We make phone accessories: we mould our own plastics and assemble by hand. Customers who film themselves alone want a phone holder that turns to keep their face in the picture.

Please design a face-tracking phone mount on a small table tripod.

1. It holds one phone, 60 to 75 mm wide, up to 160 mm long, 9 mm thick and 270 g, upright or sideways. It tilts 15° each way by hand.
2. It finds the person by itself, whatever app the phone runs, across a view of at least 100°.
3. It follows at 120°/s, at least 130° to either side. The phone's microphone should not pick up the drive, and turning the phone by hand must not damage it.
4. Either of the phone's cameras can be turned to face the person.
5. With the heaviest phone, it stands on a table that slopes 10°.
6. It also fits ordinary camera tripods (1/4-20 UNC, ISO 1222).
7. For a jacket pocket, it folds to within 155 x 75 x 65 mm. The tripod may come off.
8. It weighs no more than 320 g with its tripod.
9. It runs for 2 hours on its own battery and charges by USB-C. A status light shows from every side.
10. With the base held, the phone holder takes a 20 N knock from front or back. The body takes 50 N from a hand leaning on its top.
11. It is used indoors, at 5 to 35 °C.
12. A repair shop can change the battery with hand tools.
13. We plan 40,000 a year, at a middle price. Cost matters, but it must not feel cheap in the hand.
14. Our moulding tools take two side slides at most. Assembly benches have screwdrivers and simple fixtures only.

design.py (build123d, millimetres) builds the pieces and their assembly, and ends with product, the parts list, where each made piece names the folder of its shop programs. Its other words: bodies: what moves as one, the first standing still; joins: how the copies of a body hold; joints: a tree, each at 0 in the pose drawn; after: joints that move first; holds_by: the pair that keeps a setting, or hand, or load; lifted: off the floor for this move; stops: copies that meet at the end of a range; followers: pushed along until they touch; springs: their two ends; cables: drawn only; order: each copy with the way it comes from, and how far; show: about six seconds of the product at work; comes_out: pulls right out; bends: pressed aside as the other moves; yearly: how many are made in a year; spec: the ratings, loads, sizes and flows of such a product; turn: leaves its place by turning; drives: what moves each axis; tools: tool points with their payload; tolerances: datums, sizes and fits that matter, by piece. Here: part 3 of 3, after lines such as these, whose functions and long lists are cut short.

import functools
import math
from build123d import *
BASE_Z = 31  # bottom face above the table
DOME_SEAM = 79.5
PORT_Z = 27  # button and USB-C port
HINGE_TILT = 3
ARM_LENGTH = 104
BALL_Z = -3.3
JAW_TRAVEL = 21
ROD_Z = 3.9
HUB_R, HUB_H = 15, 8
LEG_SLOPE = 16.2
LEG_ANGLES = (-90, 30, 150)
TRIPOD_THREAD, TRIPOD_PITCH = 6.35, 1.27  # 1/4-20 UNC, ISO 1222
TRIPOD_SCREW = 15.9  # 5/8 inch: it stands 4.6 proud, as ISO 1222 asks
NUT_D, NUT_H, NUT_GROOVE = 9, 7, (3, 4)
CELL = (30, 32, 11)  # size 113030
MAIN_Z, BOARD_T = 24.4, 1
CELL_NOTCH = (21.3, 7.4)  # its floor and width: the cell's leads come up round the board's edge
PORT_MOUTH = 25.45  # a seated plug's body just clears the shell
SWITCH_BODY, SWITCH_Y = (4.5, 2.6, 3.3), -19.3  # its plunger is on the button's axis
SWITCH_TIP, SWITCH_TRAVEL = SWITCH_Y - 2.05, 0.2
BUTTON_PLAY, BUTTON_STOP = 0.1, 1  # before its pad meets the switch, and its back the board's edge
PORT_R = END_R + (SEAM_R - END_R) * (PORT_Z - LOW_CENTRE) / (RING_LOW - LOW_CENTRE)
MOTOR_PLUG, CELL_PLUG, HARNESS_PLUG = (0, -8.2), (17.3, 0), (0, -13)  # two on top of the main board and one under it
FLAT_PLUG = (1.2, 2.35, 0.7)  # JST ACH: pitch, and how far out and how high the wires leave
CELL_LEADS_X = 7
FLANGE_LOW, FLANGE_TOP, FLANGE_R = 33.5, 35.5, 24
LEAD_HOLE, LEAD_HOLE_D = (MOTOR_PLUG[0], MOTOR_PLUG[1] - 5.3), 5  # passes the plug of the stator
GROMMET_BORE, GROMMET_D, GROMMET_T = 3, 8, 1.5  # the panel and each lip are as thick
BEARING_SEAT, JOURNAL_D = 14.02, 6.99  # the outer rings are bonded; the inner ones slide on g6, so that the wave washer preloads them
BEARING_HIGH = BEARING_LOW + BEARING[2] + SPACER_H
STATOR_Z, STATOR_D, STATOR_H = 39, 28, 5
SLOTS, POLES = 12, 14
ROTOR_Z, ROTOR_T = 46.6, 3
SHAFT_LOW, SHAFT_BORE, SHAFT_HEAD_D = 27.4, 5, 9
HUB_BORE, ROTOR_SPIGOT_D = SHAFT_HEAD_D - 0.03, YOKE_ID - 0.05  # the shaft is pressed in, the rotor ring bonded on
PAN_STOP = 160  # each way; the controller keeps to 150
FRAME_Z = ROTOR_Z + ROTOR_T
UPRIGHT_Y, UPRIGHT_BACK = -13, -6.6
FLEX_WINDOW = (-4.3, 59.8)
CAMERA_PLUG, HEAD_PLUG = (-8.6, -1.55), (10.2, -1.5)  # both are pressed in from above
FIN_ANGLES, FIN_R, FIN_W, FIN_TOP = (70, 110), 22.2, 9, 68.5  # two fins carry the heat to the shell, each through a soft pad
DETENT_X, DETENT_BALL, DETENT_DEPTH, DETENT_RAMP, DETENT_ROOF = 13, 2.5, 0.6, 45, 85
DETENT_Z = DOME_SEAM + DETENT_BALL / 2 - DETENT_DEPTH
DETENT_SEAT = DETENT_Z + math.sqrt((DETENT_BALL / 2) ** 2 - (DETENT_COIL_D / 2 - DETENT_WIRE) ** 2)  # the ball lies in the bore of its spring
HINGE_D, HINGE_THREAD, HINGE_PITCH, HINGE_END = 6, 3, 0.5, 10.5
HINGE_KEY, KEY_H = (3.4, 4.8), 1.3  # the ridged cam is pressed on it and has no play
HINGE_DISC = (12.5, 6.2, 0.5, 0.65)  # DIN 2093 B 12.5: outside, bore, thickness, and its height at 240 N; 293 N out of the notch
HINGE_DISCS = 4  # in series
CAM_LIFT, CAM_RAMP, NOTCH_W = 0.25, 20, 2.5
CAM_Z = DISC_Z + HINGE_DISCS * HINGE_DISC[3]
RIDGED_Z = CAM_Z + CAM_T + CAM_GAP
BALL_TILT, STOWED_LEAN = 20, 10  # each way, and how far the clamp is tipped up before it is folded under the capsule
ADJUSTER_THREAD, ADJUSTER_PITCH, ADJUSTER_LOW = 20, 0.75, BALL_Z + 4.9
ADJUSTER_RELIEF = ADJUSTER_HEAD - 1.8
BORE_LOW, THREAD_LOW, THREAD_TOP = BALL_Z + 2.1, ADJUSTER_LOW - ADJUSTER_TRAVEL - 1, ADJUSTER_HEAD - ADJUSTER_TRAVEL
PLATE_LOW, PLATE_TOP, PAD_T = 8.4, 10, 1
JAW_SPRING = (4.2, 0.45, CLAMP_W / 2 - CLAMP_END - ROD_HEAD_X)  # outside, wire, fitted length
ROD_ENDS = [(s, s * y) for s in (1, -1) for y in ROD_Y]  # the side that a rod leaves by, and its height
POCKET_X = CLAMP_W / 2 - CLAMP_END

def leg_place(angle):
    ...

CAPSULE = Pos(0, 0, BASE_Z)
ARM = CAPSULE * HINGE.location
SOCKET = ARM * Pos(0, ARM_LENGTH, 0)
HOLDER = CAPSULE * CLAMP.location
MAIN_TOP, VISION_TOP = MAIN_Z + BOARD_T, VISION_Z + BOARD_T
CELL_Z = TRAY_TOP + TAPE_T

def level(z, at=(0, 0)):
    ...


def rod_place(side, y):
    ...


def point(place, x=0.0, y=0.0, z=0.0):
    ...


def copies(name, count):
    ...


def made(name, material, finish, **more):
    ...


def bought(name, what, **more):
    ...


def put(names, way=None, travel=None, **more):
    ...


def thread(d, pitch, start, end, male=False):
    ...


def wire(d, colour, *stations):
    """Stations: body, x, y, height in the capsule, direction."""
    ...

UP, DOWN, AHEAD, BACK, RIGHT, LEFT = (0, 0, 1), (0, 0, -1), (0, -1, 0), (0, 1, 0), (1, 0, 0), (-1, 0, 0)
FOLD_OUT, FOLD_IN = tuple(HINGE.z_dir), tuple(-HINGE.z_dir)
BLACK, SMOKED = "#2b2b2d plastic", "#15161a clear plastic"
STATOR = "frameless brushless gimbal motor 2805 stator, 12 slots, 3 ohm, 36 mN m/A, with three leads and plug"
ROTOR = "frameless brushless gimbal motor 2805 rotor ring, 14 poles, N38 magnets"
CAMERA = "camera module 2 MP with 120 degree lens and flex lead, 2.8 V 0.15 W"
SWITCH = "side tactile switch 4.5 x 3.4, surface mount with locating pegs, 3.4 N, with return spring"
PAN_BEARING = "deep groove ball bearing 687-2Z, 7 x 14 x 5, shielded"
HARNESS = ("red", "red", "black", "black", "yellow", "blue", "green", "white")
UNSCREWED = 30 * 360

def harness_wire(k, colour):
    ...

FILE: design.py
def cell_wire(k, colour):
    """Back over the cell, out between the posts and up through the board's notch."""
    pitch, out, high = FLAT_PLUG
    x, y, end, top, under = CELL_LEADS_X + pitch * k, CELL_PLUG[1] + pitch * k, CELL[1] / 2, CELL_Z + CELL[2], MAIN_Z - 2.5
    return wire(0.7, colour, ("base", x, end, top - 4, BACK), ("base", x, end + 3, top - 1, UP), ("base", x, end, under, AHEAD), ("base", x, 6, under, AHEAD), ("base", CELL_LEADS_X + 6, y, under, RIGHT),
                ("base", CELL_NOTCH[0] - 0.5, y, under, RIGHT), ("base", CELL_NOTCH[0] + 1.6, y, under + 2.1, UP), ("base", CELL_PLUG[0] + out, y, MAIN_TOP + high, LEFT))


def motor_wire(k, colour):
    pitch, out, high = FLAT_PLUG
    return wire(0.7, colour, ("base", pitch * k, MOTOR_PLUG[1] - out, MAIN_TOP + high, AHEAD), ("base", 0.8 * k, LEAD_HOLE[1], FLANGE_LOW - GROMMET_T, UP), ("base", 0.8 * k, LEAD_HOLE[1], STATOR_Z - 1, UP))


def fold_step(name):
    return put(name, FOLD_OUT, 14)


product = {
    "name": "Face-tracking phone mount (pan robot with camera) on a table tripod",
    "yearly": 40000,
    "pieces": {
        **made("Lower shell", "PC-ABS", BLACK),
        **made("Bottom cover", "PC", BLACK),
        **made("Base frame", "PA6-GF30", BLACK),
        **made("Tripod nut", "brass C360", "brass", threads=[thread(TRIPOD_THREAD, TRIPOD_PITCH, (0, 0, 0), (0, 0, NUT_H))]),
        **made("Cell tape", "foam", "white foam"),
        **made("Button", "PC-ABS", BLACK),
        **made("Button pad", "silicone", "white rubber"),  # translucent, 60 Shore A: it also takes the charge lamps' light to the light pipe
        **made("Main board", "FR4", "green"),
        **made("Motor base", "aluminium A380", "aluminium"),
        **made("Bearing spacer", "aluminium 6061-T6", "aluminium"),
        **made("Rotor hub", "aluminium 6061-T6", "aluminium"),
        **made("Pan shaft", "stainless steel 303", "stainless steel"),
        **made("Light board", "FR4", "white"),
        **made("Light ring", "PC", SMOKED),  # a light-diffusing grade
        **made("Head frame", "PA6-GF30", BLACK),
        **made("Vision board", "FR4", "green"),
        **made("Heat spreader", "aluminium 1050-H14", "aluminium"),
        **made("Head shell", "PC-ABS", BLACK),
        **made("Lens bezel", "ABS", "#3a3a3c plastic"),
        **made("Window gasket", "foam", "black foam"),
        **made("Glide ring", "PET", "black plastic"),
        **made("Dome", "PC-ABS", BLACK),
        **made("Swivel plate", "stainless steel 430", "stainless steel"),
        **made("Detent spring", "spring steel", "steel"),
        **made("Hinge pin", "bolt steel 23MnB4", "zinc steel", threads=[thread(HINGE_THREAD, HINGE_PITCH, (0, 0, RIDGED_Z + KEY_H + HINGE_PITCH), (0, 0, HINGE_END), True)]),
        **made("Notched cam", "stainless steel 420", "stainless steel"),
        **made("Ridged cam", "stainless steel 420", "stainless steel"),
        **made("Arm", "PA6-GF30", BLACK, threads=[thread(ADJUSTER_THREAD, ADJUSTER_PITCH, (0, ARM_LENGTH, THREAD_LOW), (0, ARM_LENGTH, THREAD_TOP))]),
        **made("Arm cover", "PC-ABS", BLACK),
        **made("Ball stud", "aluminium 7075-T6", "black anodised aluminium"),
        **made("Ball cup", "acetal (POM)", "white plastic"),
        **made("Ball adjuster", "aluminium 6061-T6", "black anodised aluminium", threads=[thread(ADJUSTER_THREAD, ADJUSTER_PITCH, (0, 0, ADJUSTER_LOW), (0, 0, ADJUSTER_RELIEF), True)]),
        **made("Clamp body", "PC-ABS", BLACK),
        **made("Stud plate", "stainless steel 430", "stainless steel"),
        **made("Clamp plate", "PC-ABS", BLACK),
        **made("Back pad", "rubber EPDM", "black rubber"),
        **made("Jaw", "PC-ABS", BLACK),
        **made("Jaw liner", "rubber EPDM", "black rubber"),
        **made("Jaw rod", "stainless steel 304", "stainless steel"),
        **made("Jaw spring", "spring steel", "steel"),
        **made("Tripod hub", "zinc", "#2b2b2d paint", threads=[thread(TRIPOD_THREAD, TRIPOD_PITCH, (0, 0, 0), (0, 0, HUB_H))]),
        **made("Tripod cap", "zinc", "#2b2b2d paint"),
        **made("Leg", "PA6-GF30", BLACK),
        **made("Leg foot", "rubber EPDM", "black rubber"),
        **{name: {"bought": "TAPPING 1.7x5"} for name in ("Shell screw", "Camera screw", "Vision board screw", "Swivel screw", "Plate screw")},
        **bought("Motor screw", "TAPPING 2x8"),
        **bought("Head screw", "TAPPING 2x8"),
        **bought("Light board screw", "ISO7045 M2x4"),  # with a nylon locking patch
        **bought("Rotor screw", "ISO7045 M2x6"),  # with a nylon locking patch
        **bought("Stud screw", "ISO7045 M2.5x5"),  # with a nylon locking patch
        **bought("Bearing outer ring", PAN_BEARING, material="bearing steel 100Cr6", finish="bright steel", grams=2),
        **bought("Bearing inner ring", PAN_BEARING, material="bearing steel 100Cr6", finish="bright steel", grams=0.9),
        **bought("Shaft clip", "DIN6799 6"),
        **bought("Detent ball", "BALL 2.5"),
        **bought("Hinge washer", "shim washer 6.2 x 13 x 0.2, hardened steel", material="hardened steel", finish="bright steel", grams=0.16),
        **bought("Hinge nut", "ISO4035 M3"),  # with thread lock; it clamps the ridged cam on the pin's shoulder, which sets the discs' load
        **bought("Leg pin", "hardened dowel pin 2 m6 x 12, steel, ISO 8734", material="hardened steel", finish="bright steel", grams=0.29),
        **bought("Leg O-ring", "ORING 2x1"),
        **bought("Hub O-ring", "ORING 8x2"),
        **bought("Tripod screw", "wafer head socket screw 1/4-20 UNC x 5/8, with locking patch", material="steel", finish="blackened steel", grams=4.7,
                 threads=[thread(TRIPOD_THREAD, TRIPOD_PITCH, (0, 0, 0), (0, 0, -TRIPOD_SCREW), True)]),
        **bought("Cell", "lithium polymer pouch cell 113030, 3.7 V, 1.05 Ah, with protection board, thermistor, leads and plug", material="cell in aluminium foil", finish="aluminium", grams=20),
        **bought("Light pipe", "light pipe rod 1.5 x 1.4, smoked", material="PC", finish=SMOKED, grams=0.01),
        **bought("USB socket", "USB-C receptacle, 16 pins, 5 V 3 A", material="stainless steel", finish="stainless steel", grams=0.8),
        **bought("Power switch", SWITCH, material="stainless steel", finish="stainless steel", grams=0.08),
        **bought("Switch plunger", SWITCH, material="PA6", finish="black plastic", grams=0.01),
        **bought("Light socket", "socket strip 1 x 3, pitch 2.54, 8.5 high", material="PBT", finish="black plastic", grams=0.25),
        **bought("Light header", "pin header 1 x 3, pitch 2.54", material="PBT and brass", finish="black plastic", grams=0.15),
        **bought("Pan stator", STATOR, material="laminated silicon steel", finish="steel", grams=7.9),
        **bought("Stator coil", STATOR, material="copper", finish="copper", grams=0.5),
        **bought("Pan rotor", ROTOR, material="steel", finish="blackened steel", grams=8),
        **bought("Rotor magnet", ROTOR, material="neodymium magnet", finish="nickel", grams=0.41),
        **bought("Preload washer", "wave spring washer 7.15 x 9.2 x 0.09, free height 1.2, 6 N", material="spring steel", finish="bright steel", grams=0.02, flexible=True),
        **bought("Preload shim", "shim washer 7.1 x 10 x 0.5, steel", material="steel", finish="bright steel", grams=0.15),
        **bought("Grommet", "rubber grommet for a 5 mm hole, 5 x 3, 1.5 mm panel", material="rubber", finish="black rubber", grams=0.19, flexible=True),
        **bought("Harness sleeve", "silicone sleeving, 4.5 mm bore, 0.25 wall", material="silicone", finish="white rubber", grams=0.11),
        **bought("Encoder magnet", "ring magnet 12 x 7 x 2, magnetised across, neodymium", material="neodymium magnet", finish="nickel", grams=1.1),
        **bought("Camera", CAMERA, material="plastic and glass", finish="black plastic", grams=2),
        **bought("Camera lens", CAMERA, material="glass", finish="#4a5068 glass", grams=0.01),

        **bought("Processor", "vision processor with memory, QFN-68, 1 W", material="epoxy package", finish="black plastic", grams=0.2),
        **bought("Thermal pad", "thermal pad 8 x 8 x 2, 3 W/mK, self-adhesive", material="silicone", finish="light blue rubber", grams=0.3),
        **bought("Wall pad", "soft thermal gap pad 8 x 8 x 2, 3 W/mK, adhesive on one face and a slip film on the other", material="silicone", finish="light blue rubber", grams=0.3),
        **bought("Heat foil", "graphite heat-spreading sheet 46 x 15 x 0.1, 700 W/mK, self-adhesive", material="graphite", finish="dark grey plastic", grams=0.07, flexible=True),
        **bought("Lens window", "cover glass 24.2 x 0.5, anti-reflective", material="glass", finish="clear", grams=0.58),
        **bought("Swivel shim", "shim ring 15 x 21 x 0.5, steel, DIN 988", material="steel", finish="bright steel", grams=0.67),
        **bought("Swivel wave washer", "wave spring washer 15.2 x 22 x 0.3, free height 1.6, 40 N", material="spring steel", finish="bright steel", grams=0.47, flexible=True),
        **bought("Thrust washer", "shim washer 6.2 x 19 x 0.2, stainless steel", material="stainless steel", finish="stainless steel", grams=0.4),
        **bought("Hinge disc spring", "disc spring DIN 2093 B, 12.5 x 6.2 x 0.5, 293 N", material="spring steel 51CrV4", finish="phosphated, dark grey", grams=0.36, flexible=True),
        **bought("Disc spring", "disc spring DIN 2093 C, 12.5 x 6.2 x 0.35, 151 N", material="spring steel 51CrV4", finish="phosphated, dark grey", grams=0.25, flexible=True),
    },
    "bodies": {
        "base": ["Lower shell-1"],
        "button": ["Button-1", "Light pipe-1", "Button pad-1"],
        "plunger": ["Switch plunger-1"],
        "head": ["Pan shaft-1", "Harness sleeve-1", *copies("Bearing inner ring", 2), "Preload washer-1", "Preload shim-1", "Shaft clip-1", "Encoder magnet-1", "Rotor hub-1", "Pan rotor-1", *copies("Rotor magnet", POLES), "Head frame-1",
                 *copies("Rotor screw", 3), "Camera-1", "Camera lens-1", *copies("Camera screw", 2), "Vision board-1", "Processor-1", "Thermal pad-1", "Heat spreader-1", *copies("Vision board screw", 4),
                 *copies("Wall pad", 2), "Head shell-1", *copies("Heat foil", 2), "Glide ring-1", *copies("Head screw", 2), "Lens bezel-1", "Window gasket-1", "Lens window-1"],
        "dome": ["Dome-1", "Swivel shim-1", "Swivel wave washer-1", "Swivel plate-1", *copies("Swivel screw", 3), *copies("Detent spring", 2), "Hinge pin-1", "Thrust washer-1", "Ridged cam-1", "Hinge nut-1"],
        **{f"detent {k}": [f"Detent ball-{k}"] for k in (1, 2)},
        "hinge cam": ["Notched cam-1"],
        "arm": ["Arm-1", "Hinge washer-1", *copies("Hinge disc spring", HINGE_DISCS), "Arm cover-1", "Ball cup-1", "Disc spring-1", "Ball adjuster-1"],
        "clamp": ["Ball stud-1", "Clamp body-1", "Stud plate-1", "Stud screw-1", "Clamp plate-1", *copies("Plate screw", 2), "Back pad-1", *copies("Jaw spring", 4)],
        "right jaw": ["Jaw-1", "Jaw liner-1", "Jaw rod-1", "Jaw rod-2"],
        "left jaw": ["Jaw-2", "Jaw liner-2", "Jaw rod-3", "Jaw rod-4"],
        "tripod": ["Tripod hub-1", "Tripod cap-1", "Tripod screw-1", *copies("Leg pin", 3), *copies("Leg O-ring", 6), "Hub O-ring-1"],
        **{f"leg {k}": [f"Leg-{k}", f"Leg foot-{k}"] for k in (1, 2, 3)},
    },
    # The glue is retaining compound at bearings, stator, rotor ring and magnet, silicone at the sleeve, instant adhesive at the legs' feet, clear cement at the light pipe and the
    #   camera's lens, and elsewhere peelable adhesive film or tape
    "joins": [
        ["Base frame-1", "Tripod nut-1", "overmould"], ["Bottom cover-1", "Lower shell-1", "glue"], ["Cell tape-1", "Base frame-1", "glue"], ["Cell-1", "Cell tape-1", "glue"],
        ["Light pipe-1", "Button-1", "glue"], ["Button pad-1", "Button-1", "press"], ["Light header-1", "Light board-1", "solder"],
        *[[name, "Main board-1", "solder"] for name in ("USB socket-1", "Power switch-1", "Light socket-1")],
        *[[name, "Motor base-1", "glue"] for name in copies("Bearing outer ring", 2)],
        ["Pan stator-1", "Motor base-1", "glue"], ["Pan rotor-1", "Rotor hub-1", "glue"], ["Pan shaft-1", "Rotor hub-1", "press"], ["Encoder magnet-1", "Pan shaft-1", "glue"], ["Harness sleeve-1", "Pan shaft-1", "glue"],
        ["Light ring-1", "Lower shell-1", "glue"], ["Processor-1", "Vision board-1", "solder"], ["Thermal pad-1", "Processor-1", "glue"],
        *[[f"Wall pad-{k}", "Heat spreader-1", "glue"] for k in (1, 2)], *[[f"Heat foil-{k}", "Head shell-1", "glue"] for k in (1, 2)],
        ["Ridged cam-1", "Hinge pin-1", "press"], ["Clamp body-1", "Stud plate-1", "overmould"],
        ["Camera lens-1", "Camera-1", "glue"], ["Lens bezel-1", "Head shell-1", "glue"], ["Window gasket-1", "Lens bezel-1", "glue"], ["Lens window-1", "Window gasket-1", "glue"],
        ["Glide ring-1", "Head shell-1", "glue"], ["Dome-1", "Hinge pin-1", "overmould"], ["Arm cover-1", "Arm-1", "glue"], ["Back pad-1", "Clamp plate-1", "glue"],
        *[[f"Leg foot-{k}", f"Leg-{k}", "glue"] for k in (1, 2, 3)],
        *[[f"Jaw liner-{k}", f"Jaw-{k}", "glue"] for k in (1, 2)], *[[f"Jaw rod-{k + 1}", f"Jaw-{k // 2 + 1}", "press"] for k in range(4)],
    ],
    # Greased with PTFE grease as they are fitted: the hinge's cams, ears, discs and thrust washer, the swivel's ring, shim and balls, and the jaws' rods.
    #   The fold then lets go at 1.1 N m and holds 0.39 N m between its notches; a jaw opens fully with 23 N at its lip.
    "joints": [
        {"name": "pan", "type": "hinge", "on": "base", "moves": "head", "at": point(level(BEARING_HIGH)), "axis": UP, "range": [-PAN_STOP, PAN_STOP]},
        {"name": "swivel", "type": "hinge", "on": "head", "moves": "dome", "at": point(level(DOME_SEAM)), "axis": UP, "holds_by": ["Dome-1", "Glide ring-1"]},
        *[{"name": f"detent {k}", "type": "slide", "on": "dome", "moves": f"detent {k}", "at": point(level(DETENT_Z, (s * DETENT_X, 0))), "axis": UP, "range": [0, DETENT_DEPTH + 0.05]} for k, s in ((1, 1), (2, -1))],
        {"name": "fold", "type": "hinge", "on": "dome", "moves": "arm", "at": point(ARM), "axis": FOLD_OUT, "range": [-180, 180], "holds_by": ["Ridged cam-1", "Notched cam-1"],
         "after": {"tripod": UNSCREWED, "ball.lean": STOWED_LEAN}},
        {"name": "hinge cam", "type": "slide", "on": "arm", "moves": "hinge cam", "at": point(ARM, z=CAM_Z), "axis": FOLD_IN, "range": [0, CAM_LIFT + 0.05]},
        {"name": "ball", "type": "ball", "on": "arm", "moves": "clamp", "at": point(SOCKET, z=BALL_Z), "axis": AHEAD,
         "range": {"tilt": [-BALL_TILT, BALL_TILT], "lean": [-BALL_TILT - HINGE_TILT, BALL_TILT - HINGE_TILT], "turn": [-180, 180]}, "holds_by": ["Ball cup-1", "Ball stud-1"]},
        *[{"name": name, "type": "slide", "on": "clamp", "moves": name, "at": point(HOLDER, s * POCKET_X, 0, ROD_Z), "axis": [s, 0, 0], "range": [0, JAW_TRAVEL]} for name, s in (("right jaw", 1), ("left jaw", -1))],
        {"name": "button", "type": "slide", "on": "base", "moves": "button", "at": point(CAPSULE, 0, -PORT_R, PORT_Z), "axis": BACK, "range": [0, BUTTON_PLAY + SWITCH_TRAVEL]},
        {"name": "plunger", "type": "slide", "on": "base", "moves": "plunger", "at": point(level(MAIN_TOP + SWITCH_BODY[2] / 2, (0, SWITCH_TIP))), "axis": BACK, "range": [0, SWITCH_TRAVEL]},
        {"name": "tripod", "type": "screw", "on": "base", "moves": "tripod", "at": point(CAPSULE), "axis": DOWN, "pitch": TRIPOD_PITCH, "range": [0, UNSCREWED], "comes_out": True, "lifted": True},
        *[{"name": f"leg {k + 1}", "type": "hinge", "on": "tripod", "moves": f"leg {k + 1}", "at": point(leg_place(a)), "axis": [*polar(1, a + 90), 0], "range": [0, 90 - LEG_SLOPE],
           "holds_by": [f"Leg O-ring-{2 * k + 1}", f"Leg-{k + 1}"], "lifted": True} for k, a in enumerate(LEG_ANGLES)],
    ],
    "stops": [
        *[{"joint": "pan", "at": s * PAN_STOP, "between": ["Head frame-1", "Motor base-1"]} for s in (1, -1)],
        *[{"joint": name, "at": 0, "between": [f"Jaw-{k}", "Clamp body-1"]} for name, k in (("right jaw", 1), ("left jaw", 2))],
        *[{"joint": name, "at": JAW_TRAVEL, "between": [f"Jaw rod-{k}", "Clamp body-1"]} for name, k in (("right jaw", 1), ("left jaw", 3))],
        {"joint": "button", "at": BUTTON_PLAY + SWITCH_TRAVEL, "between": ["Button pad-1", "Switch plunger-1"]},  # pressed on, the pad gives until the button meets the board's edge, with 6 N on the switch
        {"joint": "plunger", "at": SWITCH_TRAVEL, "between": ["Switch plunger-1", "Power switch-1"]},
        *[{"joint": f"leg {k}", "at": 0, "between": [f"Leg-{k}", "Tripod hub-1"]} for k in (1, 2, 3)],
    ],
    "followers": [
        *[{"joint": f"detent {k}", "between": [f"Detent ball-{k}", "Head shell-1"], "toward": -1} for k in (1, 2)],
        {"joint": "plunger", "between": ["Switch plunger-1", "Button pad-1"], "toward": -1},
        {"joint": "hinge cam", "between": ["Notched cam-1", "Ridged cam-1"], "toward": -1},
    ],
    "bends": [[f"Hinge disc spring-{HINGE_DISCS}", "Notched cam-1"]],  # all four discs share the cam's lift
    "springs": [
        {"copy": f"Hinge disc spring-{HINGE_DISCS}", "from": ["arm", point(ARM, z=CAM_Z - HINGE_DISC[3])], "to": ["hinge cam", point(ARM, z=CAM_Z)]},
        *[{"copy": f"Detent spring-{k}", "from": ["dome", point(level(DETENT_ROOF, (s * DETENT_X, 0)))], "to": [f"detent {k}", point(level(DETENT_SEAT, (s * DETENT_X, 0)))]} for k, s in ((1, 1), (2, -1))],
        *[{"copy": f"Jaw spring-{k + 1}", "from": ["clamp", point(rod_place(side, y), z=JAW_SPRING[2])], "to": ["right jaw" if side > 0 else "left jaw", point(rod_place(side, y))]} for k, (side, y) in enumerate(ROD_ENDS)],
    ],
    "drives": [{"joint": "pan", "by": ["Pan stator-1", "Pan rotor-1"], "rated": 0.02, "peak": 0.033, "speed": 120, "brake": False}],  # direct drive, at 0.56 A and 0.92 A
    "tools": [{"on": "Back pad-1", "at": point(HOLDER, z=PLATE_TOP + PAD_T), "payload_kg": 0.27}],
    # Supply: USB-C, 5 V -> switching charger with power path on the main board -> 2.5 A fuse -> cell, 3.7 V 1.05 Ah (five wires: two plus, thermistor, two minus).
    #   The charger starts with its input held to 0.5 A; the controller reads CC1 and CC2, and allows 1.5 A only where the source offers it.
    #   The robot is served first, the cell takes what is left (0.9 A at most, 0.45 A while the head runs) and makes up what the port can't give.
    # VSYS, 3.3 to 4.25 V, 1.6 A at most, from the charger: the three-phase driver (0.92 A peak of its 1.3 A; three phase wires to the stator),
    #   a high-side switch and a 0.75 A resettable fuse for VHEAD, and a step-up converter for 5 V.
    # VHEAD, 0.4 A: the head, by two pairs of the harness, which also carries the serial line and USB through the shaft.
    # 5 V, 0.15 A of the converter's 1.3 A: the light board, by a pin header.
    # 3.3 V, 30 mA, from the main board's regulator: controller, and through a second switch the two Hall sensors under the encoder magnet.
    # Vision board: 0.9 V 0.8 A, 1.8 V 0.2 A and 3.3 V 50 mA for the processor and flash, 2.8 V 50 mA for the camera, by its flex lead.
    # There is no brake, fan or stop button; a long press on the button puts the driver to sleep, and switches off head, light and Hall sensors.
    # All leads come finished, with keyed plugs. The harness is plugged under the main board on the bench (JST SH), and its small upper plug (JST SUR)
    #   goes up through both boards and the sleeve. The plugs of cell and stator (JST ACH) and of the camera are pressed in from above.
    #   The plugs, the stator's loop of slack and the silicone that anchors the wires are left out, and the camera's lead, 3 wide, is drawn by its thickness
    "cables": [
        *[harness_wire(k, colour) for k, colour in enumerate(HARNESS)],
        *[cell_wire(k, colour) for k, colour in zip(range(-2, 3), ("black", "black", "white", "red", "red"))],
        *[motor_wire(k, colour) for k, colour in zip((-1, 0, 1), ("blue", "yellow", "green"))],
        wire(0.2, "amber", ("head", FLEX_WINDOW[0], UPRIGHT_Y, FLEX_WINDOW[1], BACK), ("head", FLEX_WINDOW[0], UPRIGHT_BACK - 2, FLEX_WINDOW[1], BACK), ("head", *CAMERA_PLUG, VISION_TOP + 1.6, BACK)),
    ],
    "order": [
        put("Lower shell-1"),
        {"group": "button", "steps": [put("Button-1"), put("Light pipe-1", AHEAD, 5), put("Button pad-1", BACK, 5)]},
        put("@button", path=[[0, 6, 0], [0, 0, 25]]),
        {"group": "base frame", "steps": [put("Tripod nut-1"), put("Base frame-1", UP, 10)]},  # moulded round the nut, not pushed on
        put("@base frame", UP, 45),
        put(copies("Shell screw", 3), DOWN, 10),
        put("Bottom cover-1", DOWN, 5),
        put("Cell tape-1", UP, 40),
        put("Cell-1", UP, 40),
        {"group": "main board", "steps": [put("Main board-1"), put("USB socket-1", UP, 5), put(["Power switch-1", "Switch plunger-1"], UP, 5), put("Light socket-1", UP, 5)]},
        put("@main board", turn={"at": point(CAPSULE, 0, PORT_MOUTH - 0.6, PORT_Z), "axis": [-1, 0, 0], "angle": 12}, path=[[0, -1.85, 0.3], [0, 0, 25]]),
        {"group": "motor", "steps": [
            put("Motor base-1"),
            put("Grommet-1", UP, 14),  # slipped over the stator's plug and buttoned in once the leads are through
            put(["Bearing outer ring-1", "Bearing inner ring-1"], UP, 18),
            put("Bearing spacer-1", UP, 12),
            put(["Bearing outer ring-2", "Bearing inner ring-2"], UP, 8),
            put(["Pan stator-1", *copies("Stator coil", SLOTS)], UP, 10),
            {"group": "rotor", "steps": [put("Rotor hub-1"), put("Pan shaft-1", UP, 27), put(["Pan rotor-1", *copies("Rotor magnet", POLES)], DOWN, 22)]},
            put("@rotor", UP, 22),
            put("Preload washer-1", DOWN, 8),
            put("Preload shim-1", DOWN, 8),
            put("Shaft clip-1", BACK, 30),
            put("Encoder magnet-1", DOWN, 6),
            put("Harness sleeve-1", UP, 28)]},
        put("@motor", UP, 20),
        put(copies("Motor screw", 4), UP, 32),
        {"group": "light board", "steps": [put("Light board-1"), put("Light header-1", DOWN, 5)]},
        put("@light board", UP, 28),
        put(copies("Light board screw", 3), UP, 20),
        put("Light ring-1", UP, 15),
        put("Head frame-1", UP, 12),
        put(copies("Rotor screw", 3), UP, 30),
        put(["Camera-1", "Camera lens-1"], AHEAD, 15),
        put(copies("Camera screw", 2), AHEAD, 18),
        {"group": "vision board", "steps": [put("Vision board-1"), put("Processor-1", UP, 3), put("Thermal pad-1", UP, 3)]},
        put("@vision board", UP, 22),
        {"group": "spreader", "steps": [put("Heat spreader-1"), *[put(f"Wall pad-{k + 1}", (*polar(1, a), 0), 5) for k, a in enumerate(FIN_ANGLES)]]},
        put("@spreader", UP, 20),
        put(copies("Vision board screw", 4), UP, 24),
        {"group": "top", "steps": [
            put("Hinge pin-1"),
            put("Dome-1", FOLD_IN, 16),  # moulded round the pin, not pushed on
            put(copies("Detent spring", 2), DOWN, 10),
            put(copies("Detent ball", 2), DOWN, 8),
            {"group": "head shell", "steps": [put("Head shell-1"), put("Glide ring-1", UP, 3), put(copies("Heat foil", 2), DOWN, 28)]},
            put("@head shell", DOWN, 6),
            put("Swivel shim-1", DOWN, 36),
            put("Swivel wave washer-1", DOWN, 36),
            put("Swivel plate-1", DOWN, 36),
            put(copies("Swivel screw", 3), DOWN, 38)]},
        put("@top", UP, 32),
        put(copies("Head screw", 2), AHEAD, 20),
        put("Lens bezel-1", AHEAD, 6),
        put("Window gasket-1", AHEAD, 4),
        put("Lens window-1", AHEAD, 4),
        {"group": "arm", "steps": [
            put("Arm-1"),
            put("Ball stud-1", BACK, 26),
            put("Ball cup-1", FOLD_OUT, 12),
            put("Disc spring-1", FOLD_OUT, 8),
            put("Ball adjuster-1", FOLD_OUT, 8),
            {"group": "clamp body", "steps": [put("Stud plate-1"), put("Clamp body-1", BACK, 12)]},  # moulded round the plate, not pushed on
            put("@clamp body", AHEAD, 5),
            put("Stud screw-1", AHEAD, 14),
            *[{"group": f"jaw {k + 1}", "steps": [
                put([f"Jaw rod-{2 * k + n}" for n in (1, 2)]),
                put([f"Jaw spring-{2 * k + n}" for n in (1, 2)], (side, 0, 0), 45),
                put(f"Jaw-{k + 1}", (side, 0, 0), 8),
                put(f"Jaw liner-{k + 1}", AHEAD, 15)]} for k, side in enumerate((1, -1))],
            put("@jaw 1", AHEAD, 26),
            put("@jaw 2", AHEAD, 26, aside={name: [5, 0, 0] for name in ("Jaw-1", "Jaw liner-1", *copies("Jaw rod", 2))}),  # the first jaw is held open
            put("Clamp plate-1", AHEAD, 22),
            put(copies("Plate screw", 2), AHEAD, 22),
            put("Back pad-1", AHEAD, 16)]},
        fold_step("Thrust washer-1"),
        fold_step("@arm"),
        *map(fold_step, ("Hinge washer-1", *copies("Hinge disc spring", HINGE_DISCS), "Notched cam-1", "Ridged cam-1", "Hinge nut-1", "Arm cover-1")),
        {"group": "tripod", "steps": [
            put("Tripod hub-1"),
            put("Hub O-ring-1", DOWN, 5),
            *[step for k, a in enumerate(LEG_ANGLES) for step in (
                {"group": f"leg {k + 1}", "steps": [put(f"Leg-{k + 1}"), put(f"Leg foot-{k + 1}", DOWN, 8), put(f"Leg pin-{k + 1}", (*polar(1, a + 90), 0), 20),
                                                    *[put(f"Leg O-ring-{2 * k + n}", (*polar(1, a + turn), 0), 12) for n, turn in ((1, -90), (2, 90))]]},
                put(f"@leg {k + 1}", DOWN, 8))],
            put("Tripod cap-1", DOWN, 30),
            put("Tripod screw-1", DOWN, 40)]},
        put("@tripod", DOWN, 8),
    ],
    "show": [
        {"move": {"right jaw": 15, "left jaw": 15}, "seconds": 0.7},
        {"move": {"ball.turn": 90, "ball.lean": STOWED_LEAN}, "seconds": 0.8},
        {"light": True, "seconds": 0.3},
        {"move": {"pan": 70}, "seconds": 0.9},
        {"move": {"pan": -100}, "seconds": 1.6},
        {"move": {"pan": 0}, "seconds": 1},
        {"move": {"swivel": 180}, "seconds": 1},
        {"move": {"fold": 80}, "seconds": 0.8},
        {"move": {"fold": 0, "swivel": 0, "ball.turn": 0, "ball.lean": 0, "right jaw": 0, "left jaw": 0}, "seconds": 1.2},
    ],
    "spec": {
        "grams": 292,
        "size": [None, None, BASE_Z + 209],
        "volts": 3.7,
        "watts": 1.8,
        "run_hours": 2,
        "mates": [["Tripod nut-1", "1/4-20"]],
        "loads": [  # a knock on the clamp while the base is held, and a hand leaning on the dome
            *[{"on": "Clamp body-1", "newtons": 20, "way": list(way)} for way in (AHEAD, BACK)], {"on": "Dome-1", "newtons": 50, "way": list(DOWN)}],
    },
    "tolerances": {
        "Pan shaft": {"features": [{"at": [JOURNAL_D / 2, 0, BEARING_HIGH - SHAFT_LOW], "size": "js6"}, {"at": [SHAFT_HEAD_D / 2, 0, FRAME_Z - SHAFT_LOW], "size": "js6"}]},
        "Rotor hub": {"features": [{"at": [HUB_BORE / 2, 0, ROTOR_T], "size": "JS7"}]},
    },
}
